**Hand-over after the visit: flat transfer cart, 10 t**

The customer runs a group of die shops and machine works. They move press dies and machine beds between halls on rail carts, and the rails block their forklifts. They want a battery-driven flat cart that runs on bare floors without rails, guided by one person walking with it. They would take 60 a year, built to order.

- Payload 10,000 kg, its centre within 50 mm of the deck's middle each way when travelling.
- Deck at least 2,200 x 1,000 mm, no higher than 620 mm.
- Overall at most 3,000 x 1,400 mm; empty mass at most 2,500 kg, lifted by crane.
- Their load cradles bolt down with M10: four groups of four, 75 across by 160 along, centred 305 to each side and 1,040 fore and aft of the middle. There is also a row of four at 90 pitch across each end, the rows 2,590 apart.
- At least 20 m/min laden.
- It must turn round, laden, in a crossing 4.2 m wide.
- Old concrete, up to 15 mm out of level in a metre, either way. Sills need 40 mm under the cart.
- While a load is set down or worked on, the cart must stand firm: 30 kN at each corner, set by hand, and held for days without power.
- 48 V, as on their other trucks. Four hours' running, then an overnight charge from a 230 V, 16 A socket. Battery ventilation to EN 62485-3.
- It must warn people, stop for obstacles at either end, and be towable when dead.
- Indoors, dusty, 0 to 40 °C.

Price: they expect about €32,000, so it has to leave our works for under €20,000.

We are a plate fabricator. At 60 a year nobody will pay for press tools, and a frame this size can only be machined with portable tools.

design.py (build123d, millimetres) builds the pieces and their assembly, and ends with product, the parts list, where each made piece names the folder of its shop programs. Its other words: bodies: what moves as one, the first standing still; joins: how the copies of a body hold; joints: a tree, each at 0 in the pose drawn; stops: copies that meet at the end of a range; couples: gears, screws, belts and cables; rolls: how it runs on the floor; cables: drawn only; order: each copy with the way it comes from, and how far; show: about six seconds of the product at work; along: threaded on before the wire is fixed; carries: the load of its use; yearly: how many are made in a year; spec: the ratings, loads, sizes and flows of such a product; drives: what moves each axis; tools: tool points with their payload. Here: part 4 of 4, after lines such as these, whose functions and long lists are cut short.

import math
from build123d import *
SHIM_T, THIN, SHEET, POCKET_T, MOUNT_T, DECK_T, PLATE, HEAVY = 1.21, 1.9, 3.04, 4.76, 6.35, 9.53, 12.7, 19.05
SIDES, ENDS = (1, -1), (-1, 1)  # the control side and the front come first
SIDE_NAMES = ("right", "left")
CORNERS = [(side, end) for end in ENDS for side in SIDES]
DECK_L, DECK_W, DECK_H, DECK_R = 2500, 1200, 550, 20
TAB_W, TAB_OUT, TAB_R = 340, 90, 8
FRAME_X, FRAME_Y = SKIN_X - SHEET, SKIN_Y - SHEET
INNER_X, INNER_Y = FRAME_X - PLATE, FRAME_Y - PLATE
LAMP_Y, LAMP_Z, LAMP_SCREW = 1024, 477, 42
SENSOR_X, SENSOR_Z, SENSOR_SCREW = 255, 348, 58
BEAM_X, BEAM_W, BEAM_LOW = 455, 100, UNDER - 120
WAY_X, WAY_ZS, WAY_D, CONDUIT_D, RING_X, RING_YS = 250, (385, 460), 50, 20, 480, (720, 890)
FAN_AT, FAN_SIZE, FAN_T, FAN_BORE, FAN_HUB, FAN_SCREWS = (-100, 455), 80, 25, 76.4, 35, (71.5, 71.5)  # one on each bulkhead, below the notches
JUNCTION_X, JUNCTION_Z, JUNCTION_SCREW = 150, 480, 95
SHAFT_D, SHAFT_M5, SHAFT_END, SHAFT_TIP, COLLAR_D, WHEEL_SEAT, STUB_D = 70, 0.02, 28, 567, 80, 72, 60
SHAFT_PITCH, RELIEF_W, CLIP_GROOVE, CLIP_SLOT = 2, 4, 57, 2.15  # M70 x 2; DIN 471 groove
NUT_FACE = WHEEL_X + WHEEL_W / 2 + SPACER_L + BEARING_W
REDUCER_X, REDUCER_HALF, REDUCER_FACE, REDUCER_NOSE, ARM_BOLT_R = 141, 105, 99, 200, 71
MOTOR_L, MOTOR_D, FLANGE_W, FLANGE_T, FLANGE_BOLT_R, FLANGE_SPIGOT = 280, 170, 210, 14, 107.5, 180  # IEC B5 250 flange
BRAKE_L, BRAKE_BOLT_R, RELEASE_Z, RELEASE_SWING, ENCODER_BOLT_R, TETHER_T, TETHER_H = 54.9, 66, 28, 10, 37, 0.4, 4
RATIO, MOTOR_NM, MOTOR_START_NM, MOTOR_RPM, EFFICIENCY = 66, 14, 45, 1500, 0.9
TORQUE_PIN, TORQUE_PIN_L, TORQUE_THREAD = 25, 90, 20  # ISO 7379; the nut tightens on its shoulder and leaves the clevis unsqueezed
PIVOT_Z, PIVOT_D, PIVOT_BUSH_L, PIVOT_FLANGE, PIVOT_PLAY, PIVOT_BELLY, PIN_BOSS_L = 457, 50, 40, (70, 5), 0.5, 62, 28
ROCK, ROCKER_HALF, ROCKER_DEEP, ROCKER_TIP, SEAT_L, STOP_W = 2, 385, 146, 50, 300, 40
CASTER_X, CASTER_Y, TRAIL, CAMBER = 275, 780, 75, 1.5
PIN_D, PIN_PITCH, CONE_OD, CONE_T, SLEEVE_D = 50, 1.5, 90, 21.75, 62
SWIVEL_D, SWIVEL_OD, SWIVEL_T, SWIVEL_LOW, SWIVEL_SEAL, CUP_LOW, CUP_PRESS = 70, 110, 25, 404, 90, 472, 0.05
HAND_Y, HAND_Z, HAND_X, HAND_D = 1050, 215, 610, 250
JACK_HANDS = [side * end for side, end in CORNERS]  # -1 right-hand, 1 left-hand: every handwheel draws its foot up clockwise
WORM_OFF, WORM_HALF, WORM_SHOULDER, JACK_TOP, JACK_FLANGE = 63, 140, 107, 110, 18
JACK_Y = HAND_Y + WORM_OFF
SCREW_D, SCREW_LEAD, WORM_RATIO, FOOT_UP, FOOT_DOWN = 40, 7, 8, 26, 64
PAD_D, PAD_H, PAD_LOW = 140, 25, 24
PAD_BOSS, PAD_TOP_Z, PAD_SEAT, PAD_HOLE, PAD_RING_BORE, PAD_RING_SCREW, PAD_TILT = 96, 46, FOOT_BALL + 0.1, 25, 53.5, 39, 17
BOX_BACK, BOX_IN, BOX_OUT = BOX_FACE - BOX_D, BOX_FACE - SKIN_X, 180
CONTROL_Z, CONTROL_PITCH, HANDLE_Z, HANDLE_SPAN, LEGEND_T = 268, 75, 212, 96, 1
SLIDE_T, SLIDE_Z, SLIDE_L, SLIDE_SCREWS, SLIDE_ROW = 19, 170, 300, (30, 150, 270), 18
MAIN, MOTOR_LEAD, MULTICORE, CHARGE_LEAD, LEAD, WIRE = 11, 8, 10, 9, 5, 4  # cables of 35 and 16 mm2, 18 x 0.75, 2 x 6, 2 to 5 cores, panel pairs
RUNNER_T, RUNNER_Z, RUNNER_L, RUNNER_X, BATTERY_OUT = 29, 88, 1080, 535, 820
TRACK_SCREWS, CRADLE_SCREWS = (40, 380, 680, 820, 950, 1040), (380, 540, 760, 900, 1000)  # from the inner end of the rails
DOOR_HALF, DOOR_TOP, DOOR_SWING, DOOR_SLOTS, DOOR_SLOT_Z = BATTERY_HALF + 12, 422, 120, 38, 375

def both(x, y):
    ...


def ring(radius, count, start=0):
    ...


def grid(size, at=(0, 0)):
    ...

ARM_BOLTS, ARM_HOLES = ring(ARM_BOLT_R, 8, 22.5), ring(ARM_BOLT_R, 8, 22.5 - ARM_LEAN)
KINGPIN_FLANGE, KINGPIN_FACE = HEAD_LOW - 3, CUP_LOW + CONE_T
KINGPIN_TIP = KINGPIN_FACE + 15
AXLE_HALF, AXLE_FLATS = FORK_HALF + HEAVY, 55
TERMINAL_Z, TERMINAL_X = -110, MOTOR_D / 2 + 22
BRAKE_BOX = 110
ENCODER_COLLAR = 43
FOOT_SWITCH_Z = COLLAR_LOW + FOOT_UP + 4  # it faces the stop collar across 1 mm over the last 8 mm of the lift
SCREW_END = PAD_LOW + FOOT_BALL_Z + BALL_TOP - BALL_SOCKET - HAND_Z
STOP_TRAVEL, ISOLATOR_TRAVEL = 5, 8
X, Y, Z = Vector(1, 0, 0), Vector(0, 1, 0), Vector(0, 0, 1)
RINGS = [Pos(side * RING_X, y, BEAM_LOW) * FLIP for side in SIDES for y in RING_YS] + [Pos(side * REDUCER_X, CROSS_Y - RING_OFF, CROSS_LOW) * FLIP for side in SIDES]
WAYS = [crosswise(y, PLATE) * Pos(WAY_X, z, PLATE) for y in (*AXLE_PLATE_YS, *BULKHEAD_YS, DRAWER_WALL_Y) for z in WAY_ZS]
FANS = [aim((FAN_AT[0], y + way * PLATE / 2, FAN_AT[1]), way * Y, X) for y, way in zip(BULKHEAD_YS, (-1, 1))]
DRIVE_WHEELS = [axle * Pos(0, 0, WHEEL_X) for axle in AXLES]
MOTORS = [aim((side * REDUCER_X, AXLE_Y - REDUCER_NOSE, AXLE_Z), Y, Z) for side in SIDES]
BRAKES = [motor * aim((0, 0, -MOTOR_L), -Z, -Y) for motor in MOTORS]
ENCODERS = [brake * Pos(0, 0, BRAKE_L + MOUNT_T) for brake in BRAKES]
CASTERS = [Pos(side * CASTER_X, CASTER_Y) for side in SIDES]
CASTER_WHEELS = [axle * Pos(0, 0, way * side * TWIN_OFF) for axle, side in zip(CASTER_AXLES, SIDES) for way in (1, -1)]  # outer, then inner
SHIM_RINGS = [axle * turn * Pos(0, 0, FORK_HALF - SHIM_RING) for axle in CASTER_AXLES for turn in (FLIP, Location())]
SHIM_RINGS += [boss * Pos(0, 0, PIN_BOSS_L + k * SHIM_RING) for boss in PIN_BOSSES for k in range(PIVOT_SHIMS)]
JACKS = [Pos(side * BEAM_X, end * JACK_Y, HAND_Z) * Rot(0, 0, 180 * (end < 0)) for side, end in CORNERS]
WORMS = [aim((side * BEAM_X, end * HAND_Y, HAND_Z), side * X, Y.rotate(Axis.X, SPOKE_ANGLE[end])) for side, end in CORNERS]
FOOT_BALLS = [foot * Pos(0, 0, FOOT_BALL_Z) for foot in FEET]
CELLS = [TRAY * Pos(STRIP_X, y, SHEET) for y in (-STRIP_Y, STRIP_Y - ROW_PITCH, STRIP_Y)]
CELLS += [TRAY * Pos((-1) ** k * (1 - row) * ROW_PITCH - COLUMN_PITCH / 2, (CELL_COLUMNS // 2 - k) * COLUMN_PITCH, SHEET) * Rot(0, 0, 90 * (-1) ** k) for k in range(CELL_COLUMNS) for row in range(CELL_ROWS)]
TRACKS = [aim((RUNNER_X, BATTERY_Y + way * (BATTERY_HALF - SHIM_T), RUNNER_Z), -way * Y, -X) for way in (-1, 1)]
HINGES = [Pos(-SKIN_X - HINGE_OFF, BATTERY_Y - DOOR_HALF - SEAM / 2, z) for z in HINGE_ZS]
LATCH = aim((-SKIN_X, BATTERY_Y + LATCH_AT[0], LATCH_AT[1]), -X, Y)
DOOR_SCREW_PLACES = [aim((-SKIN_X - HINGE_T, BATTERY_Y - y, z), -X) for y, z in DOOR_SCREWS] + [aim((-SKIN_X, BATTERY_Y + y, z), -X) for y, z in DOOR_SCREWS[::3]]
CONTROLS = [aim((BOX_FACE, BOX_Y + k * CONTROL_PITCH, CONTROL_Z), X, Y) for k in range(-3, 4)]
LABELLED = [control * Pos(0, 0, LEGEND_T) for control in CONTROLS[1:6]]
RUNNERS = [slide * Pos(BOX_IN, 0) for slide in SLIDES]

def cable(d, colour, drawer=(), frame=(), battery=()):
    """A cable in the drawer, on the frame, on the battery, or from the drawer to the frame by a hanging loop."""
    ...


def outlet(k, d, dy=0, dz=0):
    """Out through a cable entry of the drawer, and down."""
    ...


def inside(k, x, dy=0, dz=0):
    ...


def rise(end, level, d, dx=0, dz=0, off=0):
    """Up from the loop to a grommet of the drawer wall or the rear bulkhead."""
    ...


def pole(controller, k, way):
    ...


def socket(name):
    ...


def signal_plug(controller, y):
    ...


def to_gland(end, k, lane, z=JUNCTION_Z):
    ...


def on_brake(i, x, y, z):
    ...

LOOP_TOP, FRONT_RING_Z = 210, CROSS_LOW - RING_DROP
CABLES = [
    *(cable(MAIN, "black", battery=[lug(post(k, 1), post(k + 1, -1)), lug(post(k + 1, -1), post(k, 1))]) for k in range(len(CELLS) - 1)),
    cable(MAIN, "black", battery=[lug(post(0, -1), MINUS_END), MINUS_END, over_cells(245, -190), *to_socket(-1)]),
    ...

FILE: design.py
for i, (side, name) in enumerate(zip(SIDES, SIDE_NAMES)):
    for k, colour in enumerate(("red", "black")):
        dy, dz, at = 12 * i - 6, 12 * k - 6, (MOTORS[i] * Pos(TERMINAL_X, 40 * k - 20, TERMINAL_Z + 58)).position
        start = [pole(0, k, Y), inside(0, pole(0, k, Y).X, dy, dz)] if i == 0 else [pole(1, k, -X), pole(1, k, -(3.5 + 2 * k) * X), inside(0, BOX_BACK + 22, dy, dz)]
        lane, z = at.Y + 28 + 12 * k, WAY_ZS[0] + dy
        CABLES.append(cable(MOTOR_LEAD, colour, start + outlet(0, MOTOR_LEAD, dy, dz),
                            [*rise(-1, 0, MOTOR_LEAD, -dz, dy, 10 * i), (WAY_X - dz, lane, z), (at.X, lane, z), (at.X, at.Y + 28, at.Z), at]))
    for dz, colour, start, at in ((-10, "orange", [socket(f"{name} brake"), socket(f"{name} brake") + (78 + 8 * i) * Z], on_brake(i, 0, -BRAKE_BOX, 42)),
                                  (-2, "grey", [signal_plug(i, 8), signal_plug(i, 8) + 20 * X, signal_plug(i, 8) + (20, 0, 55 + 7 * i)], (ENCODERS[i] * Pos(0, -29, 25)).position)):
        dx, low = 7 * side, FRONT_RING_Z + 6 + dz
        CABLES.append(cable(LEAD, colour, [*start, inside(1, 385, dx, dz), *outlet(1, LEAD, dx, dz)],
                            [*rise(-1, 1, LEAD, dx, dz, 10 - dz), (WAY_X + dx, -700, WAY_ZS[1] + dz), (at.X, -860, low), (at.X, at.Y, low), at]))

for side, end in CORNERS:
    glands = (8, 7, 6) if side == -end else (0, 1, 2)
    lamp, sensor, switch = Vector(side * FRAME_X, end * LAMP_Y, LAMP_Z), Vector(side * SENSOR_X, end * (INNER_Y - 45), SENSOR_Z), Vector(side * BEAM_X, end * (JACK_Y - 75), HAND_Z + FOOT_SWITCH_Z)
    CABLES += [cable(LEAD, "grey", frame=[lamp, (side * 360, lamp.Y, LAMP_Z), (side * 320, end * 1128, JUNCTION_Z), *to_gland(end, glands[0], 1128)]),
               cable(LEAD, "grey", frame=[sensor, (sensor.X, end * 1118, SENSOR_Z), (sensor.X, end * 1118, 440), *to_gland(end, glands[1], 1118, 440)]),
               cable(LEAD, "grey", frame=[switch, (switch.X, end * 958, switch.Z), (side * 370, end * 958, switch.Z), (side * 340, end * 1106, 430), *to_gland(end, glands[2], 1106, 430)])]

# The product's lists

def n(name, *numbers):
    return [f"{name}-{k}" for k in numbers]


def lot(name, count, index=0):
    """The index-th run of count copies."""
    return n(name, *range(index * count + 1, (index + 1) * count + 1))


def lots(*counts):
    return [copy for name, count in counts for copy in lot(name, count)]


def put(names, way, travel=None, **words):
    return {"put": names.split(", ") if isinstance(names, str) else names, "from": list(way), **({"travel": travel} if travel else {}), **words}


def along(names, *moves):
    return {"put": names.split(", ") if isinstance(names, str) else names, "path": list(moves)}


def first(names):
    return {"put": names.split(", ")}


def group(name, *steps):
    return {"group": name, "steps": list(steps)}


def made(finish, *names, material="structural steel S355", **words):
    return {name: {"folder": name.lower().replace(" ", "_"), "material": material, "finish": finish, **words} for name in names}


def unit(bought, material, finish, grams, *threads, **words):
    return {"bought": bought, "material": material, "finish": finish, "grams": grams, **({"threads": list(threads)} if threads else {}), **words}


def thread(male, d, pitch, start, end):
    """start and end are heights on the piece's z axis, or points."""
    point = lambda p: list(p) if isinstance(p, tuple) else [0, 0, p]
    return {"male": male, "d": d, "pitch": pitch, "from": point(start), "to": point(end)}


def tapped(d, pitch, points, start, end):
    return [thread(False, d, pitch, (x, y, start), (x, y, end)) for x, y in points]


def joined(how, one, others):
    return [[one, other, how] for other in others]


def paired(how, ones, others):
    return [[one, other, how] for one, other in zip(ones, others)]


YELLOW, GREY, DARK, BLACK, BEIGE = "#f2c714 paint", "#c9ccce paint", "#2c2d30 paint", "#1d1d1f paint", "#c4c1b8 paint"
REDUCER = "shaft-mounted bevel-helical reducer, 66:1, 2000 N m rated, 3000 N m momentary, hollow shaft 60, IEC 100 B5 input"
MOTOR = "DC traction motor 48 V 2.2 kW 1500 rpm 55 A, starting 45 N m at 180 A, IP44, B5 flange 250, with tail shaft"
BRAKE = "spring-applied brake 32 N m, 24 V, bore 25, 148 x 54.9, with locking hand release and its monitoring switch, 2 NC, positive opening"
ENCODER = "hollow-shaft incremental encoder 58, bore 12, 1024 lines, 24 V, with spring tether"
JACKS_BY_HAND = {hand: (prefix, f"worm gearbox screw jack 50 kN, 8:1, self-locking {word} lead screw Tr40x7, stroke 90") for hand, prefix, word in ((-1, "Jack", "right-hand"), (1, "Left-hand jack", "left-hand"))}
ROLLER, BALL = "spherical roller bearing 22214 E, 70 x 125 x 31", "sealed deep-groove ball bearing 6310-2RS, 50 x 110 x 27"
TAPER, SWIVEL = "taper roller bearing 30210, 50 x 90 x 21.75", "taper roller bearing 32014 X, 70 x 110 x 25"
TYRE, CASTER_TYRE = "press-on tyre 350 x 150 x 280, polyurethane on a steel band, bore -0.1/-0.3, 5000 kg", "press-on tyre 350 x 68 x 280, crowned, polyurethane on a steel band, bore -0.1/-0.3, 2000 kg"
SLIDE, RAIL = "heavy-duty locking ball-bearing drawer slide 76 x 300, 120 kg", "heavy-duty locking ball-bearing telescopic slide 63 x 29 x 1080, stroke 820, 800 kg a pair"
HINGE, DOOR_LATCH = "steel cabinet hinge 60, one leaf to weld, with stop at 120 degrees", "quarter-turn cam latch with wing knob and detent, M22"
SENSOR = "diffuse photoelectric obstacle sensor 0.3 to 3 m with red warning light, 24 V 2 W, IP66"
SELECTOR, STOP = "selector switch 22 mm, 2 positions, maintained, 2 NO, 24 V 10 A", "emergency stop mushroom 22 mm, 40 head, latching, 2 NC, 24 V 10 A"
ISOLATOR = "battery isolator switch 250 A 80 V DC, push-pull mushroom"
CONNECTOR = "of a two-pole blind-mate battery connector 175 A 80 V, finger-safe, with four pilot contacts that break first"
FAN = "sealed brushless axial fan 80 x 80 x 25, 24 V 2.4 W, 64 m3/h, IP68, with guard, rotation signal and M4 inserts"
BEARING_STEEL = ("bearing steel 100Cr6", "ground steel")
PANEL_THREAD = thread(True, 22, 1.5, -1, -14)
FLANGE_THREADS = [thread(False, 12, 1.75, (x, REDUCER_NOSE, z), (x, REDUCER_NOSE - 15, z)) for x, z in ring(FLANGE_BOLT_R, 4, 45)]
ARM_THREADS = [t for way in (1, -1) for t in tapped(12, 1.75, ARM_BOLTS, way * REDUCER_FACE, way * (REDUCER_FACE - 22))]

PIECES = {
    **made(YELLOW, "Deck", "Tab plate", "Tab gusset"),
    **made(DARK, "Beam web", "Beam rib", "Beam flange", "Lifting pocket", "End plate", "Axle plate", "Bulkhead", "Drawer wall", "Partition", "Door post", "Lamp conduit", "Inlet plate", "Cross beam", "Bay beam", "Pad web",
           "Bearing pad", "Torque lug", "Jack post", "Jack seat", "Side rail", "Corner rail", "Battery bearer", "Cradle side", "Torque arm", "Caster beam", "Caster seat", "Fork crown", "Fork leg",
           "Clevis cheek", "Bush boss", "Pin boss", "Rocker web", "Rocker stop", "Fixture beam"),
    **made(DARK, "Caster head", material="cast steel"),
    **made("#55565a paint", "Lifting pin"),
    **made(DARK, "Kingpin", threads=[thread(True, PIN_D, PIN_PITCH, KINGPIN_FACE - 1, KINGPIN_TIP)]),
    **made(GREY, "Control side skirt", "Battery side skirt", "Battery door", "End panel", "Left corner cover", "Right corner cover", material="mild steel S235"),
    **made(BLACK, "Drive wheel core", "Caster wheel core", "Bearing housing", material="cast steel"),
    **made(BLACK, "Hub cap", "Seal cap", material="steel C45"),
    **made("ground steel", "Drive shaft", material="alloy steel 42CrMo4", threads=[thread(True, SHAFT_D, SHAFT_PITCH, NUT_FACE, SHAFT_TIP)]),
    **made("blackened steel", "Caster axle", material="alloy steel 42CrMo4", threads=[thread(True, PIN_D, PIN_PITCH, AXLE_HALF - 1, AXLE_HALF + 15)]),
    **made("blackened steel", "Wheel spacer", "Seal sleeve", "Caster spacer", "Distance sleeve", material="steel C45"),
    **made("blackened steel", "Rocker pin", "Foot ball", material="alloy steel 42CrMo4"),
    **made("zinc steel", "Foot pad", material="steel C45"),
    **made("zinc steel", "Encoder plate", "Backplate", "Keeper plate", "Pad ring", material="mild steel S235"),
    **made("zinc steel", "Slide shim", "Cradle shim", "Housing shim", material="galvanised steel DX51D"),
    **made(BLACK, "Battery tray", "Tray end", "Tray front", "Tray well", material="mild steel S235"),
    **made(BEIGE, "Box shell", "Box front", "Box back", "Box lid", material="steel DC01"),
    **made("green", "Relay board", material="FR4"),
    # Bolts are 8.8. Those in tapped holes go in with medium threadlocker; the earth screw goes in dry.
    **{name: {"bought": size} for name, size in {
        "Housing bolt": "ISO4017 M20x50", "Caster bolt": "ISO4017 M16x35", "Jack bolt": "ISO4017 M16x35", "Torque washer": "ISO7089 M20",
        "Keeper bolt": "ISO4017 M12x25", "Pad ring screw": "ISO4762 M6x12", "Fan screw": "ISO7380 M4x20",
        "Arm bolt": "ISO4017 M12x30", "Motor bolt": "ISO4017 M12x30", "Tray bolt": "ISO4017 M12x16", "Pad screw": "ISO4762 M12x30",
        "Cradle track screw": "ISO4762 M10x25", "Cradle screw": "ISO7380 M8x20", "Door screw": "ISO7380 M6x14", "Tray handle screw": "ISO4762 M4x16",
        "Brake screw": "ISO4762 M6x70", "Wall screw": "ISO4762 M6x12", "Track screw": "ISO7380 M6x20", "Sensor screw": "ISO4762 M5x12",
        "Panel screw": "ISO4762 M5x12", "Mount screw": "ISO4762 M5x12", "Earth screw": "ISO4017 M6x10", "Encoder set screw": "ISO4026 M4x6", "Lamp screw": "ISO4762 M4x16", "Handle screw": "ISO4762 M4x10", "Encoder screw": "ISO4762 M4x6", "Runner screw": "ISO7380 M6x10",
        "Post screw": "ISO7380 M6x8", "Backplate screw": "ISO7380 M6x14", "Rail screw": "ISO7380 M4x10", "Rail nut": "ISO10511 M4", "Board screw": "ISO7380 M3x6", "Lid nut": "CLINCH M6", "Board standoff": "STANDOFF M3x14"}.items()},
    "Skirt bolt": {"bought": "ISO4017 M12x16", "finish": "blackened steel"},
    "Handwheel screw": {"bought": "ISO4762 M8x20", "finish": "zinc steel"},
    "Cap screw": {"bought": "ISO4762 M8x20", "finish": "blackened steel"},
    "Wheel key": unit("parallel key DIN6885 A 20 x 12 x 125, steel C45", "steel C45", "bright steel", 227),
    "Reducer key": unit("parallel key DIN6885 A 18 x 11 x 160, steel C45", "steel C45", "bright steel", 243),
    "Circlip": unit("shaft circlip DIN 471 60 x 2, groove 57 x 2.15", "spring steel", "blackened steel", 13, flexible=True),
    "Shaft nut": unit("bearing lock nut KM 14, M70x2", "steel C45", "bright steel", 220, thread(False, SHAFT_D, SHAFT_PITCH, 0, 12)),
    "Shaft tab washer": unit("tab lock washer MB 14, DIN 5406", "steel DC01", "bright steel", 32),
    "Kingpin nut": unit("bearing lock nut KM 10, M50x1.5", "steel C45", "bright steel", 140, thread(False, PIN_D, PIN_PITCH, 0, 11)),
    "Kingpin tab washer": unit("tab lock washer MB 10, DIN 5406", "steel DC01", "bright steel", 16),
    "Caster nut": unit("bearing lock nut KMK 10, M50x1.5, self-locking", "steel C45", "bright steel", 140, thread(False, PIN_D, PIN_PITCH, 0, 11)),
    "Shim ring": unit("shim ring DIN 988 50 x 62 x 1", "steel DC01", "bright steel", 8),  # picked to suit the welded fork and rocker
    "Grease nipple": unit("grease nipple M10x1, DIN 71412 A, straight", "zinc steel", "zinc steel", 6, thread(True, 10, 1, -5.5, 0)),
    "Roller bearing outer ring": unit(ROLLER, *BEARING_STEEL, 550),
    "Roller bearing inner ring": unit(ROLLER, *BEARING_STEEL, 1000),
    "Taper bearing cup": unit(TAPER, *BEARING_STEEL, 178),
    "Taper bearing cone": unit(TAPER, *BEARING_STEEL, 362),
    "Swivel bearing cup": unit(SWIVEL, *BEARING_STEEL, 260),
    "Swivel bearing cone": unit(SWIVEL, *BEARING_STEEL, 580),
    "Ball bearing outer ring": unit(BALL, *BEARING_STEEL, 480),
    "Ball bearing inner ring": unit(BALL, *BEARING_STEEL, 600),
    "Tread": unit(TYRE, "TPU", "#b39a6b rubber", 4100),
    "Tyre band": unit(TYRE, "mild steel S235", BLACK, 12950),
    "Caster tread": unit(CASTER_TYRE, "TPU", "#b39a6b rubber", 1780),
    "Caster tyre band": unit(CASTER_TYRE, "mild steel S235", BLACK, 5860),
    "Swivel cap": unit("rubber-covered end cover seal 90 x 10, nbr", "rubber", "black rubber", 60),
    "Axle seal": unit("rotary shaft seal 80 x 100 x 10, type A, nbr", "rubber", "black rubber", 62),
    "Caster seal": unit("rotary shaft seal 90 x 110 x 10, type A, nbr", "rubber", "black rubber", 68),
    "Torque bush": unit("rubber-steel torque arm bush 25 x 60 x 50, 15 kN radial", "mild steel S235", "black rubber", 400),
    "Torque bolt": unit("shoulder screw 25 x 90, M20, ISO 7379, 12.9", "alloy steel 42CrMo4", "blackened steel", 530, thread(True, TORQUE_THREAD, 2.5, -TORQUE_PIN_L, -TORQUE_PIN_L - 27)),
    "Torque nut": unit("nylon-insert lock nut DIN 985, M20, class 8, 20 high", "zinc steel", "zinc steel", 55, thread(False, TORQUE_THREAD, 2.5, 0, 20)),
    "Pivot bush": unit("flanged bronze bush 50 x 60 x 40, flange 70 x 5, with graphite plugs", "phosphor bronze", "bronze", 340),
    "Reducer case": unit(REDUCER, "cast iron", "#2f5f9e paint", 52000, *FLANGE_THREADS, *ARM_THREADS),
    "Reducer output": unit(REDUCER, "case-hardening steel 16MnCr5", "ground steel", 12000),
    "Reducer input": unit(REDUCER, "case-hardening steel 16MnCr5", "ground steel", 1200),
    "Motor stator": unit(MOTOR, "mild steel S235", BLACK, 27000, *tapped(6, 1, ring(BRAKE_BOLT_R, 3, 180), -MOTOR_L, 18 - MOTOR_L)),
    "Motor rotor": unit(MOTOR, "steel C45", "copper", 12000),
    "Brake coil body": unit(BRAKE, "mild steel S235", "zinc steel", 2828),
    "Brake pressure plate": unit(BRAKE, "mild steel S235", "grey steel", 957),
    "Brake disc": unit(BRAKE, "steel hub, aluminium disc with linings", "black linings", 415),
    "Brake release lever": unit(BRAKE, "mild steel S235", "zinc steel", 300),
    "Brake release switch": unit(BRAKE, "aluminium A380", "black plastic", 120),
    "Encoder tether": unit(ENCODER, "stainless steel 304", "bright steel", 6, flexible=True),
    "Encoder case": unit(ENCODER, "aluminium 6061-T6", "black plastic", 200),
    "Encoder disc": unit(ENCODER, "stainless steel 304", "bright steel", 100, thread(False, 4, 0.7, (12, 0, ENCODER_COLLAR), (6, 0, ENCODER_COLLAR))),
    **{f"{prefix} {part}": unit(jack, *rest) for prefix, jack in JACKS_BY_HAND.values() for part, *rest in (
        ("housing", "ductile iron", "#a3221c paint", 15000, thread(False, 12, 1, (0, -40, FOOT_SWITCH_Z), (0, -27, FOOT_SWITCH_Z))),
        ("worm", "alloy steel 42CrMo4", "bright steel", 1150, thread(False, 8, 1.25, WORM_HALF, WORM_HALF - 22)),
        ("worm wheel", "phosphor bronze", "bronze", 1700),
        ("lifting screw", "steel C45", "bright steel", 2700, thread(False, 12, 1.75, SCREW_END, SCREW_END + 25)))},
    "Foot switch": unit("inductive proximity sensor M12x1, flush, range 2, 24 V 0.3 W", "brass", "chrome", 30, thread(True, 12, 1, -13, 0)),
    "Handwheel": unit("three-spoke handwheel DIN 950, 250, bore 25 with keyway", "cast iron", "chrome", 2100),
    "Handwheel washer": unit("shaft end washer GN 184, 32 x 8.4 x 3", "mild steel S235", "zinc steel", 17),
    "Cell": unit("lead-acid traction cell 2 V 250 Ah, tubular plates, 198 x 101, with insulated post bolts and links", "PP", "#d9d6cc plastic", 16500),
    "Battery socket": unit(f"socket {CONNECTOR}", "PC", "#1650c8 plastic", 170),
    "Battery plug": unit(f"floating plug {CONNECTOR}", "PC", "#1650c8 plastic", 220),
    "Cradle track": unit(RAIL, "steel C45", "zinc steel", 9600, *tapped(10, 1.5, [(x, 0) for x in TRACK_SCREWS], 0, 12)),
    "Cradle runner": unit(RAIL, "steel C45", "zinc steel", 5000, *tapped(8, 1.25, [(x, 0) for x in CRADLE_SCREWS], RUNNER_T, 16.5)),
    "Cradle lock lever": unit(RAIL, "PA6", "#1c5fb0 plastic", 15),
    "Hinge leaf": unit(HINGE, "mild steel S235", "zinc steel", 70),
    "Hinge knuckle": unit(HINGE, "mild steel S235", GREY, 28),
    "Latch housing": unit(DOOR_LATCH, "zinc", "chrome", 42, PANEL_THREAD),
    "Latch wing": unit(DOOR_LATCH, "zinc", "black plastic", 36),
    "Latch cam": unit(DOOR_LATCH, "mild steel S235", "zinc steel", 25),
    "Latch nut": unit("ring nut M22x1.5", "zinc", "zinc steel", 8, thread(False, 22, 1.5, -SHEET, -SHEET - 5)),
    "Blue lamp": unit("LED flashing side lamp 24 V 3 W, blue, 100 x 50", "PC", "#1650c8 plastic", 90),
    "Obstacle sensor": unit(SENSOR, "ABS", "#9c1c22 plastic", 180),
    "Sensor optics": unit(SENSOR, "PC", "#2a2326 plastic", 10),
    "Sounder": unit("warning sounder 24 V 10 W, 105 dB", "ABS", "black plastic", 600),
    "Charger": unit("sealed automatic battery charger 230 V in, 48 V 35 A out, with fuse, drive inhibit, pilot input and a monitored 24 V fan output", "aluminium A380", "aluminium", 5500),
    "Fan frame": unit(FAN, "PBT-GF30 V0", "black plastic", 70, *tapped(4, 0.7, grid(FAN_SCREWS), 0, 10)),
    "Fan rotor": unit(FAN, "PBT-GF30 V0", "dark grey plastic", 30),
    "Junction box": unit("junction box IP65 with terminals and nine glands", "PC", "grey plastic", 400),
    "Charging inlet": unit("mains inlet 230 V 16 A with earth pin and flap, IP44, M48", "PA6", "#1650c8 plastic", 120, thread(True, 48, 1.5, -1, -18)),
    "Inlet nut": unit("ring nut M48x1.5", "PA6", "black plastic", 5, thread(False, 48, 1.5, -DECK_T, -DECK_T - 5)),
    "Earth washer": unit("serrated lock washer DIN 6798 A 6.4", "spring steel", "zinc steel", 0.4),
    "Earth lug": unit("earth ring terminal M6 for 2.5 mm2", "copper", "zinc steel", 2),
    **dict.fromkeys(("Conduit bush", "Tray grommet"), unit("barbed rubber bush for a 16 hole, bore 11", "rubber", "black rubber", 2)),
    "Cable ring": unit("cable guide ring, bore 39, with M6x10 stud", "PA6", "black plastic", 12, thread(True, 6, 1, 0, -10)),
    "Aerial": unit("flexible whip aerial 433 MHz with M6 stud and coaxial lead, IP67", "brass", "black rubber", 60, thread(True, 6, 1, 0, -10)),
    "Frame grommet": unit("rubber grommet for a 50 hole in 12.7 plate, bore 42", "rubber", "black rubber", 18, flexible=True),
    **{f"{name} cable entry": unit(f"rubber cable entry grommet with strain relief for a 40 mm hole, {count}-way", "rubber", "black rubber", 11, flexible=True)
       for name, count in (("Motor", 4), ("Front", 5), ("Battery", 1), ("Rear", 3))},
    "Lid knob": unit("knob 22 with M6x10 stud", "PA6", "#4a4a4a plastic", 14, thread(True, 6, 1, 0, -10)),
    **dict.fromkeys(("Drawer handle", "Tray handle"), unit("bow handle, 96 centres, M4", "stainless steel 304", "chrome", 75, *tapped(4, 0.7, both(HANDLE_SPAN / 2, 0), 0, 12))),
    "Slide track": unit(SLIDE, "zinc steel", "zinc steel", 900, *tapped(6, 1, [(x, 0) for x in SLIDE_SCREWS], 0, 8)),
    "Slide runner": unit(SLIDE, "zinc steel", "zinc steel", 700, *tapped(6, 1, [(x, y) for x in SLIDE_SCREWS for y in (-SLIDE_ROW, SLIDE_ROW)], SLIDE_T, 9)),
    "Slide lock lever": unit(SLIDE, "PA6", "#1c5fb0 plastic", 15),
    "Battery meter": unit("battery charge meter 48 V 0.5 W, round 52", "ABS", "#2b2b2b plastic", 90, thread(True, 52, 1.5, -1, -15)),
    "Meter nut": unit("ring nut M52x1.5", "PA6", "black plastic", 5, thread(False, 52, 1.5, -THIN, -THIN - 5)),
    "Legend plate": unit("legend holder for 22 mm controls", "PA6", "black plastic", 3),
    "Power lamp": unit("LED pilot light 22 mm, 24 V 0.5 W, orange", "PC", "#d9682a plastic", 18, PANEL_THREAD),
    "Fault lamp": unit("LED pilot light 22 mm, 24 V 0.5 W, red", "PC", "#e0203a plastic", 18, PANEL_THREAD),
    "Selector switch": unit(SELECTOR, "zinc", "chrome", 20, PANEL_THREAD),
    "Selector grip": unit(SELECTOR, "PA6", "black plastic", 7),
    "Selector contacts": unit(SELECTOR, "PA6", "grey plastic", 25),
    "Emergency stop": unit(STOP, "zinc", "chrome", 20, PANEL_THREAD),
    "Stop mushroom": unit(STOP, "PA6", "#e0404a plastic", 14),
    "Stop contacts": unit(STOP, "PA6", "grey plastic", 28),
    "Panel nut": unit("ring nut M22x1.5", "PA6", "black plastic", 3, thread(False, 22, 1.5, -THIN - LEGEND_T, -THIN - LEGEND_T - 5)),
    "Isolator": unit(ISOLATOR, "PBT-GF30 V0", "black plastic", 520, thread(True, 22, 1.5, 0, 10)),
    "Isolator knob": unit(ISOLATOR, "PA6", "#d8362c plastic", 60),
    "Backplate post": unit("hexagon standoff M6 x 15, female-female, 10 across flats, brass", "brass", "brass", 8, thread(False, 6, 1, 0, 6.8), thread(False, 6, 1, 15, 6.8)),
    "Motor controller": unit("reversing DC motor controller 48 V, 70 A rated, 200 A peak, with battery current limit and encoder input", "aluminium A380", "black plastic", 1700),
    "Main contactor": unit("DC contactor 200 A 80 V, coil 24 V 12 W with suppressor, with mirror contact", "PBT-GF30 V0", "black plastic", 650),
    "Main fuse": unit("sealed ignition-protected ANL fuse 150 A 80 V, ISO 8846, in its holder, with terminal boots", "bakelite", "black plastic", 160),
    "Charge fuse": unit("ANL fuse 40 A 80 V in its holder, with terminal boots", "bakelite", "black plastic", 160),
    "Control fuse": unit("blade fuse 10 A 80 V in its holder", "bakelite", "black plastic", 40),
    "DIN rail": unit("top-hat rail IEC 60715, 35 x 7.5 x 520", "zinc steel", "zinc steel", 190),
    "Converter": unit("sealed DC-DC converter 48 V to 24 V 10 A, with remote on-off, on a rail clip", "aluminium 6063-T6", "aluminium", 400),
    "PLC": unit("PLC 24 V 6 W, 18 inputs, 12 outputs, 2 analogue outputs, rail mounted", "PC-ABS V0", "#4d5b66 plastic", 450),
    "Radio receiver": unit("remote control radio receiver 24 V 3 W, with two monitored stop relays, rail mounted", "ABS V0", "#e8b820 plastic", 300),
    "Terminal strip": unit("row of rail terminals, 4 of 6 mm2 41 A and 14 two-tier of 2.5 mm2", "PA6 V0", "grey plastic", 260),
    "Safety relay": unit("two-channel safety relay 24 V 2.5 W, PL e, monitored reset, 3 NO of 5 A DC-13 and 1 NC, rail mounted", "PC-ABS V0", "#e8c820 plastic", 190),
}

CORNER_NAMES = [f"{end} {side}" for end in ("front", "rear") for side in SIDE_NAMES]
PANEL_SWITCHES = [("power switch", "Selector grip-1", "Selector switch-1", 2), ("mode switch", "Selector grip-2", "Selector switch-2", 3)]
CABLE_ENTRIES = ["Motor cable entry-1", "Front cable entry-1", *lot("Battery cable entry", 2), "Rear cable entry-1"]
FAN_NAMES = ("front fan", "rear fan")
RAIL_MODULES = ("Converter", "PLC", "Radio receiver", "Terminal strip", "Safety relay")

BODIES = {
    "frame": ["Deck-1"],
    "drawer": [*(f"{name}-1" for name in ("Box shell", "Box front", "Box back", "Box lid", "Lid nut", "Lid knob", "Drawer handle", "Slide lock lever", "Battery meter", "Meter nut", "Power lamp",
                                         "Fault lamp", "Emergency stop", "Stop contacts", "Isolator", "Backplate", "Charge fuse", "Control fuse", "Relay board", "DIN rail", *RAIL_MODULES)),
               *lots(("Handle screw", 2), ("Slide runner", 2), ("Runner screw", 6), ("Legend plate", 5), ("Selector switch", 2), ("Selector contacts", 2), ("Panel nut", 6), ("Backplate post", 4), ("Post screw", 4),
                     ("Backplate screw", 4), ("Motor controller", 2), ("Main contactor", 2), ("Panel screw", 16), ("Board standoff", 4), ("Board screw", 4), ("Rail screw", 3), ("Rail nut", 3)), *CABLE_ENTRIES],
    "battery": [*(f"{name}-1" for name in ("Battery tray", "Tray end", "Tray front", "Tray well", "Battery socket", "Main fuse", "Tray handle", "Cradle lock lever")),
                *lots(("Battery bearer", 3), ("Cradle side", 2), ("Cradle runner", 2), ("Cradle screw", 10), ("Cell", len(CELLS)), ("Tray bolt", 2), ("Mount screw", 4), ("Tray grommet", 2), ("Tray handle screw", 2))],
    "rocker": [*lots(("Rocker web", 2), ("Caster seat", 2), ("Pivot bush", 2), ("Caster head", 2), ("Caster bolt", 8), ("Swivel bearing cup", 2), ("Taper bearing cup", 2), ("Caster seal", 2), ("Swivel cap", 2)),
               *n("Bush boss", 3, 4), *n("Grease nipple", 5, 6)],
    **{name: [f"Fan rotor-{k + 1}"] for k, name in enumerate(FAN_NAMES)},
    "battery door": ["Battery door-1", *lot("Hinge knuckle", 2), "Latch housing-1", "Latch nut-1"],
    "door latch": ["Latch wing-1", "Latch cam-1"],
    "stop button": ["Stop mushroom-1"],
    "isolator": ["Isolator knob-1"],
    **{name: [grip] for name, grip, _, _ in PANEL_SWITCHES},
}
JOINTS = [
    {"name": "rocker", "type": "hinge", "on": "frame", "moves": "rocker", "at": [0, CASTER_Y, PIVOT_Z], "axis": Y, "range": [-ROCK, ROCK], "holds_by": "load"},
    *({"name": name, "type": "hinge", "on": "frame", "moves": name, "at": fan.position, "axis": Y} for name, fan in zip(FAN_NAMES, FANS)),
    {"name": "battery door", "type": "hinge", "on": "frame", "moves": "battery door", "at": HINGES[0].position, "axis": Z, "range": [0, DOOR_SWING], "after": {"door latch": 90}, "holds_by": "hand"},
    {"name": "door latch", "type": "hinge", "on": "battery door", "moves": "door latch", "at": LATCH.position, "axis": X, "range": [0, 90], "holds_by": ["Latch wing-1", "Latch housing-1"]},
    {"name": "battery", "type": "slide", "on": "frame", "moves": "battery", "at": TRACKS[1].position, "axis": -X, "range": [0, BATTERY_OUT], "after": {"door latch": 90, "battery door": DOOR_SWING},
     "holds_by": ["Cradle runner-2", "Cradle track-2"]},
    # The slide's latch holds the drawer when it is shut or fully out, and only its balls' drag in between
    {"name": "drawer", "type": "slide", "on": "frame", "moves": "drawer", "at": RUNNERS[1].position, "axis": X, "range": [-BOX_IN, BOX_OUT], "holds_by": ["Slide runner-2", "Slide track-2"]},
    {"name": "stop button", "type": "slide", "on": "drawer", "moves": "stop button", "at": LABELLED[4].position, "axis": -X, "range": [0, STOP_TRAVEL], "holds_by": ["Stop mushroom-1", "Emergency stop-1"]},
    {"name": "isolator", "type": "slide", "on": "drawer", "moves": "isolator", "at": CONTROLS[6].position, "axis": -X, "range": [0, ISOLATOR_TRAVEL], "holds_by": ["Isolator knob-1", "Isolator-1"]},
    *({"name": name, "type": "hinge", "on": "drawer", "moves": name, "at": LABELLED[k].position, "axis": X, "range": [-90, 0], "holds_by": [grip, collar]} for name, grip, collar, k in PANEL_SWITCHES),
]
COUPLES, DRIVES, ROLLING = [], [], []
# Frame, rocker, torque arms, cradle and forks are MAG welded; tray, door and box TIG. Seams behind the skirts and beside the cells are dressed flush.
JOINS = [
    *joined("weld", "Deck-1", [*lots(("Tab plate", 2), ("Beam web", 4), ("Beam rib", 8), ("End plate", 2), ("Axle plate", 2), ("Bulkhead", 2), ("Caster beam", 2), ("Fixture beam", 2), ("Rocker stop", 2), ("Pad web", 4), ("Clevis cheek", 2), ("Side rail", 2),
                                     ("Corner rail", 4), ("Lifting pocket", 4)), "Cross beam-1", "Bay beam-1", "Drawer wall-1", "Partition-1", "Torque lug-1"]),
    *(join for plate in lot("Axle plate", 2) for join in joined("weld", plate, [*lot("Pad web", 4), *lot("Bearing pad", 4), *lot("Clevis cheek", 2), "Torque lug-1"])),
    *paired("weld", lot("Pad web", 4), lot("Bearing pad", 4)),
    *(join for web in lot("Rocker web", 2) for join in joined("weld", web, lot("Caster seat", 2))),
    *paired("weld", lots(("Bush boss", 4), ("Pin boss", 2)), lots(("Torque arm", 2), ("Rocker web", 2), ("Caster beam", 2))),
    *paired("press", lots(("Torque bush", 2), ("Pivot bush", 2)), lot("Bush boss", 4)),
    *joined("weld", "Partition-1", [*lot("Bulkhead", 2), "Drawer wall-1", "Bay beam-1"]),
    *joined("weld", "Drawer wall-1", ["Beam web-1", "Beam flange-1"]), ["Bay beam-1", "Beam web-3", "weld"], ["Inlet plate-1", "Bulkhead-2", "weld"],
    *paired("weld", lot("Door post", 2), lot("Bulkhead", 2)), *joined("weld", "Side rail-2", lot("Door post", 2)),
    *(join for side in lot("Cradle side", 2) for join in joined("weld", side, lot("Battery bearer", 3))),
    *joined("weld", "Battery door-1", lot("Hinge knuckle", 2)),
    *paired("press", lot("Conduit bush", 5), lot("Lamp conduit", 4) + ["End plate-2"]),
    *paired("press", lots(("Tyre band", 2), ("Caster tyre band", 4)), lots(("Drive wheel core", 2), ("Caster wheel core", 4))),
    *paired("press", lot("Axle seal", 6), lot("Bearing housing", 4) + lot("Seal cap", 2)),
    *joined("weld", "Battery tray-1", ["Tray end-1", "Tray front-1", "Tray well-1"]), ["Tray well-1", "Tray end-1", "weld"],
    *([cell, "Battery tray-1", "rests"] for cell in lot("Cell", len(CELLS))),
    *joined("weld", "Box shell-1", ["Box front-1", "Box back-1"]),
    ["Lid nut-1", "Box front-1", "press"], *joined("press", "Backplate-1", lot("Board standoff", 4)),
    *([f"{name}-1", "DIN rail-1", "snap"] for name in RAIL_MODULES),
    *([copy, "Box back-1", "snap"] for copy in CABLE_ENTRIES),
    *([copy, "Tray front-1", "snap"] for copy in lot("Tray grommet", 2)),
    *paired("snap", lot("Frame grommet", len(WAYS)), [plate for plate in (*lot("Axle plate", 2), *lot("Bulkhead", 2), "Drawer wall-1") for _ in WAY_ZS]),
]
FRAME_STEPS = [first("Deck-1"), put(lot("Tab plate", 2), -Z, 60), put("Torque lug-1", -Z, 260), put(lots(("Pad web", 4), ("Clevis cheek", 2)), -Z, 260), put(n("Beam web", 1, 3), -Z, 300), put(lot("Beam rib", 8), -Z, 300),
               put(n("Beam web", 2, 4), -Z, 300), put(lot("Rocker stop", 2), -Z, 300), put(n("Lifting pin", 1, 3), X, 220), put(n("Lifting pin", 2, 4), -X, 220), put(lot("Beam flange", 2), -Z, 200),
               put("Cross beam-1, Bay beam-1", -Z, 300), put(lot("Fixture beam", 2), -Z, 300), put(lot("Caster beam", 2), -Z, 300), put("Pin boss-1", Y, 40), put("Pin boss-2", -Y, 40),
               put(lot("Lifting pocket", 4), -Z, 300), put(lot("Axle plate", 2), -Z, 300), put(lot("Bearing pad", 4), -Z, 100),
               put(lot("End plate", 2), -Z, 300), put(lot("Tab gusset", 4), -Z, 300), put(lot("Jack post", 8), -Z, 200), put(lot("Jack seat", 4), -Z, 100),
               put(lot("Bulkhead", 2), -Z, 520), put("Partition-1", -Z, 520), put("Drawer wall-1", -Z, 520), put("Inlet plate-1", -X, 200),
               put(["Side rail-1", *n("Corner rail", 1, 3)], X, 60), put(["Side rail-2", *n("Corner rail", 2, 4)], -X, 60), put(lot("Door post", 2), -X, 60),
               put(n("Lamp conduit", 1, 3), X, 200), put(n("Lamp conduit", 2, 4), -X, 200)]
BENCH_STEPS, CASTER_STEPS, DRIVE_STEPS, JACK_STEPS, OUTSIDE_STEPS = [], [], [], [], []

for i, (side, name) in enumerate(zip(SIDES, SIDE_NAMES)):
    k, out, inner, outer = i + 1, side * X, 2 * i + 1, 2 * i + 2
    wheel, rotor, release, swivel = (f"{name} {body}" for body in ("wheel", "motor", "brake release", "swivel"))
    mine = lambda *names: [f"{piece}-{k}" for piece in names]
    rings = lambda kind, number: n(f"{kind} bearing outer ring", number) + n(f"{kind} bearing inner ring", number)
    BODIES[wheel] = [*mine("Drive shaft", "Drive wheel core", "Tyre band", "Tread", "Wheel key", "Reducer key", "Wheel spacer", "Seal sleeve", "Shaft tab washer", "Shaft nut", "Circlip", "Reducer output"), *lot("Roller bearing inner ring", 2, i)]
    BODIES[rotor] = mine("Motor rotor", "Reducer input", "Brake disc", "Encoder disc", "Encoder set screw")
    BODIES[release] = mine("Brake release lever")
    BODIES[swivel] = [*mine("Kingpin", "Fork crown", "Swivel bearing cone", "Taper bearing cone", "Kingpin tab washer", "Kingpin nut", "Caster axle", "Caster nut"), *lot("Fork leg", 2, i), *lot("Caster spacer", 3, i), *lot("Shim ring", 2, i),
                      *lot("Distance sleeve", 2, i), *lot("Ball bearing inner ring", 4, i)]
    JOINTS += [{"name": wheel, "type": "hinge", "on": "frame", "moves": wheel, "at": DRIVE_WHEELS[i].position, "axis": X},
               {"name": rotor, "type": "hinge", "on": "frame", "moves": rotor, "at": MOTORS[i].position, "axis": Y},
               {"name": release, "type": "hinge", "on": "frame", "moves": release, "at": (BRAKES[i] * Pos(0, 0, RELEASE_Z)).position, "axis": -side * Z, "range": [0, RELEASE_SWING],
                "holds_by": mine("Brake release lever", "Brake coil body")},
               {"name": swivel, "type": "hinge", "on": "rocker", "moves": swivel, "at": CASTERS[i].position + Z * CUP_LOW, "axis": Z}]
    ROLLING.append([wheel, f"Tread-{k}"])
    for twin, w in ((f"{name} caster wheel", inner), (f"{name} inner caster wheel", outer)):
        BODIES[twin] = [*(f"{piece}-{w}" for piece in ("Caster wheel core", "Caster tyre band", "Caster tread")), *lot("Ball bearing outer ring", 2, w - 1)]
        JOINTS.append({"name": twin, "type": "hinge", "on": swivel, "moves": twin, "at": CASTER_WHEELS[w - 1].position, "axis": X})
        ROLLING.append([twin, f"Caster tread-{w}"])
        JOINS += joined("press", f"Caster wheel core-{w}", lot("Ball bearing outer ring", 2, w - 1))
        BENCH_STEPS.append(group(twin, first(f"Caster wheel core-{w}"), put(f"Caster tyre band-{w}, Caster tread-{w}", X, 80), put(rings("Ball", 2 * w - 1), -X, 40),
                                 put(f"Distance sleeve-{w}", X, 60), put(rings("Ball", 2 * w), X, 40)))
    COUPLES += [{"follows": rotor, "drive": wheel, "ratio": RATIO, "between": mine("Reducer input", "Reducer output"), "unit": True}]
    DRIVES += [{"joint": wheel, "by": mine("Motor stator", "Motor rotor"), "rated": round(MOTOR_NM * RATIO * EFFICIENCY, -1), "peak": round(MOTOR_START_NM * RATIO * EFFICIENCY, -1),
                "speed": round(MOTOR_RPM * 6 / RATIO), "brake": True}]
    JOINS += [*joined("weld", f"Beam flange-{k}", [*lot("Beam web", 2, i), *lot("Axle plate", 2), *lot("Bulkhead", 2)]),
              *joined("weld", f"Beam web-{inner}", [*lot("Beam rib", 4, i), "Cross beam-1", f"Rocker stop-{k}", *lots(("Fixture beam", 2), ("Caster beam", 2), ("End plate", 2), ("Axle plate", 2), ("Bulkhead", 2))]),
              *joined("weld", f"Beam web-{outer}", [*lot("Beam rib", 4, i), *lot("End plate", 2)]),
              *joined("weld", f"Fork crown-{k}", [f"Kingpin-{k}", *lot("Fork leg", 2, i)]),
              *joined("press", f"Drive shaft-{k}", [f"Drive wheel core-{k}", *lot("Roller bearing inner ring", 2, i)]),
              *joined("press", f"Caster head-{k}", mine("Swivel bearing cup", "Taper bearing cup", "Caster seal", "Swivel cap"))]
    BENCH_STEPS += [
        group(wheel, first(f"Drive wheel core-{k}"), put(mine("Tyre band", "Tread"), out, 160)),
        *(group(f"housing {h}", first(f"Bearing housing-{h}"), put(f"Axle seal-{h}", way * out, 30), put(f"Grease nipple-{h}", way * side * Y, 30)) for h, way in ((inner, 1), (outer, -1))),
        group(f"{name} seal cap", first(f"Seal cap-{k}"), put(f"Axle seal-{k + 4}", -out, 30)),
        group(f"{name} torque arm", first(f"Torque arm-{k}"), put(mine("Bush boss"), out, 40), put(mine("Torque bush"), out, 60)),
        group(f"{name} drive", first(f"Drive shaft-{k}"), put(f"@housing {inner}", -out, 320), put(rings("Roller", inner), -out, 300), put(mine("Seal sleeve"), -out, 270),
              put(f"@{name} seal cap", -out, 280), put(lot("Cap screw", 6, inner - 1), -out, 50), put(mine("Wheel key", "Reducer key"), Z, 120), put(f"@{wheel}", out, 240),
              put(mine("Wheel spacer"), out, 90), put(f"@housing {outer}", out, 90), put(rings("Roller", outer), out, 70), put(mine("Shaft tab washer"), out, 40), put(mine("Shaft nut"), out, 40),
              put(mine("Hub cap"), out, 50), put(lot("Cap screw", 6, outer - 1), out, 50), put(mine("Reducer case", "Reducer output", "Reducer input"), -out, 240), put(mine("Circlip"), -out, 30),
              put(f"@{name} torque arm", -out, 60), put(lot("Arm bolt", len(ARM_BOLTS), i), -out, 50), put(mine("Motor stator", "Motor rotor"), -Y, 90), put(lot("Motor bolt", 4, i), -Y, 320),
              put(mine("Brake coil body", "Brake pressure plate", "Brake disc", "Brake release lever", "Brake release switch"), -Y, 120), put(mine("Encoder plate"), -Y, 60), put(lot("Brake screw", 3, i), -Y, 120),
              put(mine("Encoder case", "Encoder disc", "Encoder tether"), -Y, 60), put(lot("Encoder screw", 3, i), -Y, 60), put(mine("Encoder set screw"), -X, 60)),
        group(f"{name} head", first(f"Caster head-{k}"), put(mine("Swivel bearing cup", "Swivel bearing cone"), -Z, 50), put(mine("Caster seal"), -Z, 30), put(f"Grease nipple-{k + 4}", -out, 30)),
        group(f"{name} caster", first(f"Fork crown-{k}"), put(lot("Fork leg", 2, i), -Z, 40), put(mine("Kingpin"), Z, 40), put(f"@{name} caster wheel", -Z, 260), put(f"@{name} inner caster wheel", -Z, 360),
              put(lot("Caster spacer", 3, i), -Z, 220), put(lot("Shim ring", 2, i), -Z, 220), put(mine("Caster axle"), -X, 250), put(mine("Caster nut"), X, 30))]
    CASTER_STEPS += [put(f"@{name} head", -Z, 140), put(lot("Caster bolt", 4, i), -Z, 120), put(f"@{name} caster", -Z, 140), put(mine("Taper bearing cup", "Taper bearing cone"), Z, 70),
                     put(mine("Kingpin tab washer"), Z, 50), put(mine("Kingpin nut"), Z, 50), put(mine("Swivel cap"), Z, 30)]
    DRIVE_STEPS += [put(lot("Housing shim", 2, i), -Z, 60), put(f"@{name} drive", -Z, 420), put(lot("Housing bolt", 4, i), -Z, 260),
                    put(mine("Torque bolt"), out, 640), put(mine("Torque washer"), -out, 600), put(mine("Torque nut"), -out, 600)]

TURN_MM = -SCREW_LEAD / WORM_RATIO / 360  # lift of the foot for a degree of the handwheel, anticlockwise
for i, ((side, end), name) in enumerate(zip(CORNERS, CORNER_NAMES)):
    k, out, inner = i + 1, side * X, 1 if side > 0 else 3
    stroke = [-FOOT_DOWN, FOOT_UP]
    hand, gear, foot, pad = (f"{name} {body}" for body in ("handwheel", "worm wheel", "foot", "pad"))
    mine = lambda *names: [f"{piece}-{k}" for piece in names]
    housing, worm, worm_wheel, screw = (f"{JACKS_BY_HAND[JACK_HANDS[i]][0]} {part}-{i // 2 + 1}" for part in ("housing", "worm", "worm wheel", "lifting screw"))
    BODIES |= {hand: [worm, *mine("Handwheel", "Handwheel washer", "Handwheel screw")], gear: [worm_wheel], foot: [screw, *mine("Foot ball", "Pad screw")],
               pad: [*mine("Foot pad", "Pad ring"), *lot("Pad ring screw", 3, i)]}
    # Once the feet are on the floor, the rest of the stroke raises the cart. The lifting screw's thread locks itself; the worm only has its seals' drag
    JOINTS += [{"name": hand, "type": "hinge", "on": "frame", "moves": hand, "at": WORMS[i].position, "axis": out, "range": sorted(mm / TURN_MM for mm in stroke), "holds_by": [worm, worm_wheel]},
               {"name": gear, "type": "hinge", "on": "frame", "moves": gear, "at": JACKS[i].position, "axis": Z},
               {"name": foot, "type": "slide", "on": "frame", "moves": foot, "at": JACKS[i].position, "axis": Z, "range": stroke, "holds_by": [screw, worm_wheel]},
               {"name": pad, "type": "ball", "on": foot, "moves": pad, "at": FOOT_BALLS[i].position, "axis": Z, "range": [-PAD_TILT, PAD_TILT], "holds_by": "load"}]
    COUPLES += [{"follows": gear, "drive": hand, "ratio": JACK_HANDS[i] / WORM_RATIO, "between": [worm_wheel, worm], "unit": True},
                {"follows": foot, "drive": gear, "ratio": -JACK_HANDS[i] * SCREW_LEAD / 360, "between": [screw, worm_wheel], "unit": True}]
    JOINS += [*joined("weld", f"Lifting pin-{k}", n("Beam web", inner, inner + 1)), [f"Lifting pocket-{k}", f"Beam web-{inner + 1}", "weld"],
              *joined("weld", f"Tab gusset-{k}", [f"Tab plate-{i // 2 + 1}", f"End plate-{i // 2 + 1}"]),
              *joined("weld", f"Jack seat-{k}", [*lot("Jack post", 2, i), f"End plate-{i // 2 + 1}"]), *joined("weld", f"Beam flange-{i % 2 + 1}", lot("Jack post", 2, i)),
              [f"Lamp conduit-{k}", f"Beam web-{inner}", "weld"]]
    BENCH_STEPS.append(group(pad, first(f"Foot pad-{k}"), put(mine("Foot ball"), Z, 50), put(mine("Pad ring"), Z, 20), put(lot("Pad ring screw", 3, i), Z, 30)))
    JACK_STEPS += [put([housing, worm, worm_wheel, screw], -Z, 340), put(lot("Jack bolt", 4, i), -Z, 260), put(mine("Foot switch"), -end * Y, 120),
                   put(f"@{pad}", -Z, 40), put(mine("Pad screw"), -Z, 80), put(mine("Conduit bush"), -out, 70), put(mine("Blue lamp"), out, 40), put(lot("Lamp screw", 2, i), out, 50),
                   put(mine("Obstacle sensor", "Sensor optics"), -end * Y, 60), put(lot("Sensor screw", 2, i), -end * Y, 60)]
    OUTSIDE_STEPS += [put(mine("Handwheel"), out, 60), put(mine("Handwheel washer"), out, 40), put(mine("Handwheel screw"), out, 60)]

BENCH_STEPS += [
    group("rocker", first("Rocker web-1"), put("Bush boss-3", -Y, 50), put(lot("Caster seat", 2), Y, 40), put("Rocker web-2", Y, 40), put("Bush boss-4", Y, 50),
          put("Pivot bush-1", -Y, 50), put("Pivot bush-2", Y, 50), *CASTER_STEPS),
    group("cradle", first("Cradle side-1"), put(lot("Battery bearer", 3), Y, 40), put("Cradle side-2", Y, 40), put("Cradle track-1, Cradle runner-1", -Y, 40),
          put("Cradle track-2, Cradle runner-2, Cradle lock lever-1", Y, 40), put(lot("Cradle screw", 5), Y, 40), put(lot("Cradle screw", 5, 1), -Y, 40)),
    group("battery", first("Battery tray-1"), put("Tray end-1, Tray front-1", Z, 350), put("Tray well-1", Z, 350), put("Battery socket-1", X, 60), put(n("Mount screw", 1, 2), X, 40),
          *(put(cell, Z, 350) for cell in lot("Cell", len(CELLS))),
          put(["Main fuse-1", "Tray handle-1", *lot("Tray grommet", 2)], -X, 40), put(n("Mount screw", 3, 4), -X, 70), put(lot("Tray handle screw", 2), X, 40)),
    group("door", first("Battery door-1"), put("Hinge leaf-1, Hinge knuckle-1", -X, 30), put("Hinge leaf-2, Hinge knuckle-2", -X, 30), put("Latch housing-1, Latch wing-1", -X, 40), put("Latch nut-1", X, 30)),
    group("backplate", first("Backplate-1"), put(lot("Board standoff", 4), -Z, 30), put([*lots(("Motor controller", 2), ("Main contactor", 2)), "Charge fuse-1", "Control fuse-1", "Relay board-1"], Z, 40),
          put(lot("Panel screw", 16) + lot("Board screw", 4), Z, 110)),
    group("drawer", first("Box shell-1"), put("Box back-1", -X, 30), put("Box front-1", X, 70), along("Lid nut-1", -20 * Z, -60 * X, 60 * Z), put("Slide track-1, Slide runner-1", -Y, 30),
          put("Slide track-2, Slide runner-2, Slide lock lever-1", Y, 30),
          along("Runner screw-3", 30 * Y, -40 * X, 220 * Z), put(n("Runner screw", 1, 2), Y, 30), along("Runner screw-6", -30 * Y, -40 * X, 220 * Z), put(n("Runner screw", 4, 5), -Y, 30),
          put("Drawer handle-1", X, 30), put(lot("Handle screw", 2), -X, 90), put(lot("Backplate post", 4), Z, 240), put(lot("Post screw", 4), -Z, 30), put("@backplate", Z, 240),
          put(lot("Backplate screw", 4), Z, 240), put(CABLE_ENTRIES, -X, 20), put("DIN rail-1", X, 30), put(lot("Rail screw", 3), -X, 30), put(lot("Rail nut", 3), X, 30),
          along("Isolator-1", -80 * X, 160 * Z), put([f"{name}-1" for name in RAIL_MODULES], X, 30), put(lot("Legend plate", 5) + ["Battery meter-1", "Panel nut-6"], X, 70),
          put("Isolator knob-1", X, 30), put("Power lamp-1, Fault lamp-1", X, 60), put("Selector switch-1, Selector grip-1", X, 40), put("Selector switch-2, Selector grip-2", X, 40),
          put("Emergency stop-1, Stop mushroom-1", X, 40), put(lot("Panel nut", 5) + ["Meter nut-1"], -X, 70), put([*lot("Selector contacts", 2), "Stop contacts-1"], -X, 60),
          put("Box lid-1", X, 340), put("Lid knob-1", Z, 30))]

ORDER = [
    *BENCH_STEPS, *FRAME_STEPS, put(lot("Frame grommet", len(WAYS)), -Y, 30), put(lot("Cable ring", len(RINGS)), -Z, 30), put("Conduit bush-5", -Y, 30),
    put("Fan frame-1, Fan rotor-1", -Z, 450), put(lot("Fan screw", 4), Y, 40), put("Fan frame-2, Fan rotor-2", -Z, 450), put(lot("Fan screw", 4, 1), -Y, 40),
    put("@rocker", -Z, 540), *(put(shim, -Z, 120) for shim in lot("Shim ring", len(SHIM_RINGS))[2 * len(CASTERS):]), put("Rocker pin-1", Y, 780), put("Keeper plate-1", -Z, 60), put(lot("Keeper bolt", 2), Y, 40),
    put("Battery plug-1", -X, 60), put(n("Mount screw", 5, 6), -X, 40), put("@cradle", -Z, 140), put(lot("Cradle shim", 2), -Z, 80), put(lot("Cradle track screw", 6), -Y, 40), put(lot("Cradle track screw", 6, 1), Y, 40),
    put("Charging inlet-1", -X, 70), put("Inlet nut-1", X, 60),
    put("Earth washer-1", X, 20), put("Earth lug-1", X, 20), put("Earth screw-1", X, 30),
    put("Junction box-1", Y, 40), put(n("Wall screw", 7, 8), Y, 40), put("Sounder-1", Y, 40), put(n("Wall screw", 1, 2), Y, 40),
    put("Junction box-2", -Y, 40), put(n("Wall screw", 9, 10), -Y, 40), put("Charger-1", -Y, 40), put(n("Wall screw", 3, 4, 5, 6), -Y, 40),
    put("@drawer", X, 340), put(lot("Slide shim", 2), Z, 80), put(lot("Track screw", 3), -Y, 40), put(lot("Track screw", 3, 1), Y, 40),
    *DRIVE_STEPS, *JACK_STEPS, put("@battery", -X, BATTERY_OUT), put(lot("Tray bolt", 2), Z, 40),
    put("Control side skirt-1", X, 150), put("Battery side skirt-1", -X, 100), put("End panel-1, Left corner cover-1, Right corner cover-1", -Y, 150),
    put("End panel-2, Left corner cover-2, Right corner cover-2", Y, 150), put(lot("Skirt bolt", 6), X, 40), put(lot("Skirt bolt", 6, 1), -X, 40),
    put(lot("Skirt bolt", 4, 3), -Y, 40), put(lot("Skirt bolt", 4, 4), Y, 40), put("Aerial-1", -Z, 30),
    put("@door", -X, 60), put(lot("Door screw", len(DOOR_SCREW_PLACES)), -X, 40), along("Latch cam-1", 5 * X, -60 * Y, -12 * X, -300 * Z), *OUTSIDE_STEPS]

feet = lambda height: {f"{name} handwheel": height / TURN_MM for name in CORNER_NAMES}
PAYLOAD = 10000

product = {
    "name": "10T battery trackless transfer cart",
    "yearly": 60,
    "pieces": PIECES,
    "bodies": BODIES,
    "joins": JOINS,
    "joints": JOINTS,
    "stops": [{"joint": "rocker", "at": -side * ROCK, "between": [f"Caster seat-{k + 1}", f"Rocker stop-{k + 1}"]} for k, side in enumerate(SIDES)],
    "couples": COUPLES,
    "drives": DRIVES,
    "rolls": {"along": [0, -1, 0], "wheels": ROLLING},
    "tools": [{"on": "Deck-1", "at": [0, 0, DECK_H], "payload_kg": PAYLOAD}],
    "carries": [{"on": ["Deck-1"], "newtons": 9.81 * PAYLOAD}],
    "cables": CABLES,
    "order": ORDER,
    "show": [{"move": {**feet(FOOT_UP), "drawer": -BOX_IN, "power switch": -90}, "seconds": 1.2},
             {"light": True, "move": {"roll": 900}, "seconds": 1.7},
             {"move": {"right swivel": 180, "left swivel": 180}, "seconds": 0.8},
             {"move": {"roll": 0}, "seconds": 1.7},
             {"move": {**feet(-PAD_LOW), "drawer": BOX_OUT / 2}, "seconds": 1.2}],
    "spec": {"grams": 2250000, "size": [None, DECK_L + 2 * TAB_OUT, DECK_H], "volts": 48, "run_hours": 4,
             "work": [{"drive": "front right handwheel", "by": "arm", "out": "front right foot", "travel": FOOT_UP + FOOT_DOWN, "newtons": 30000}]},
}
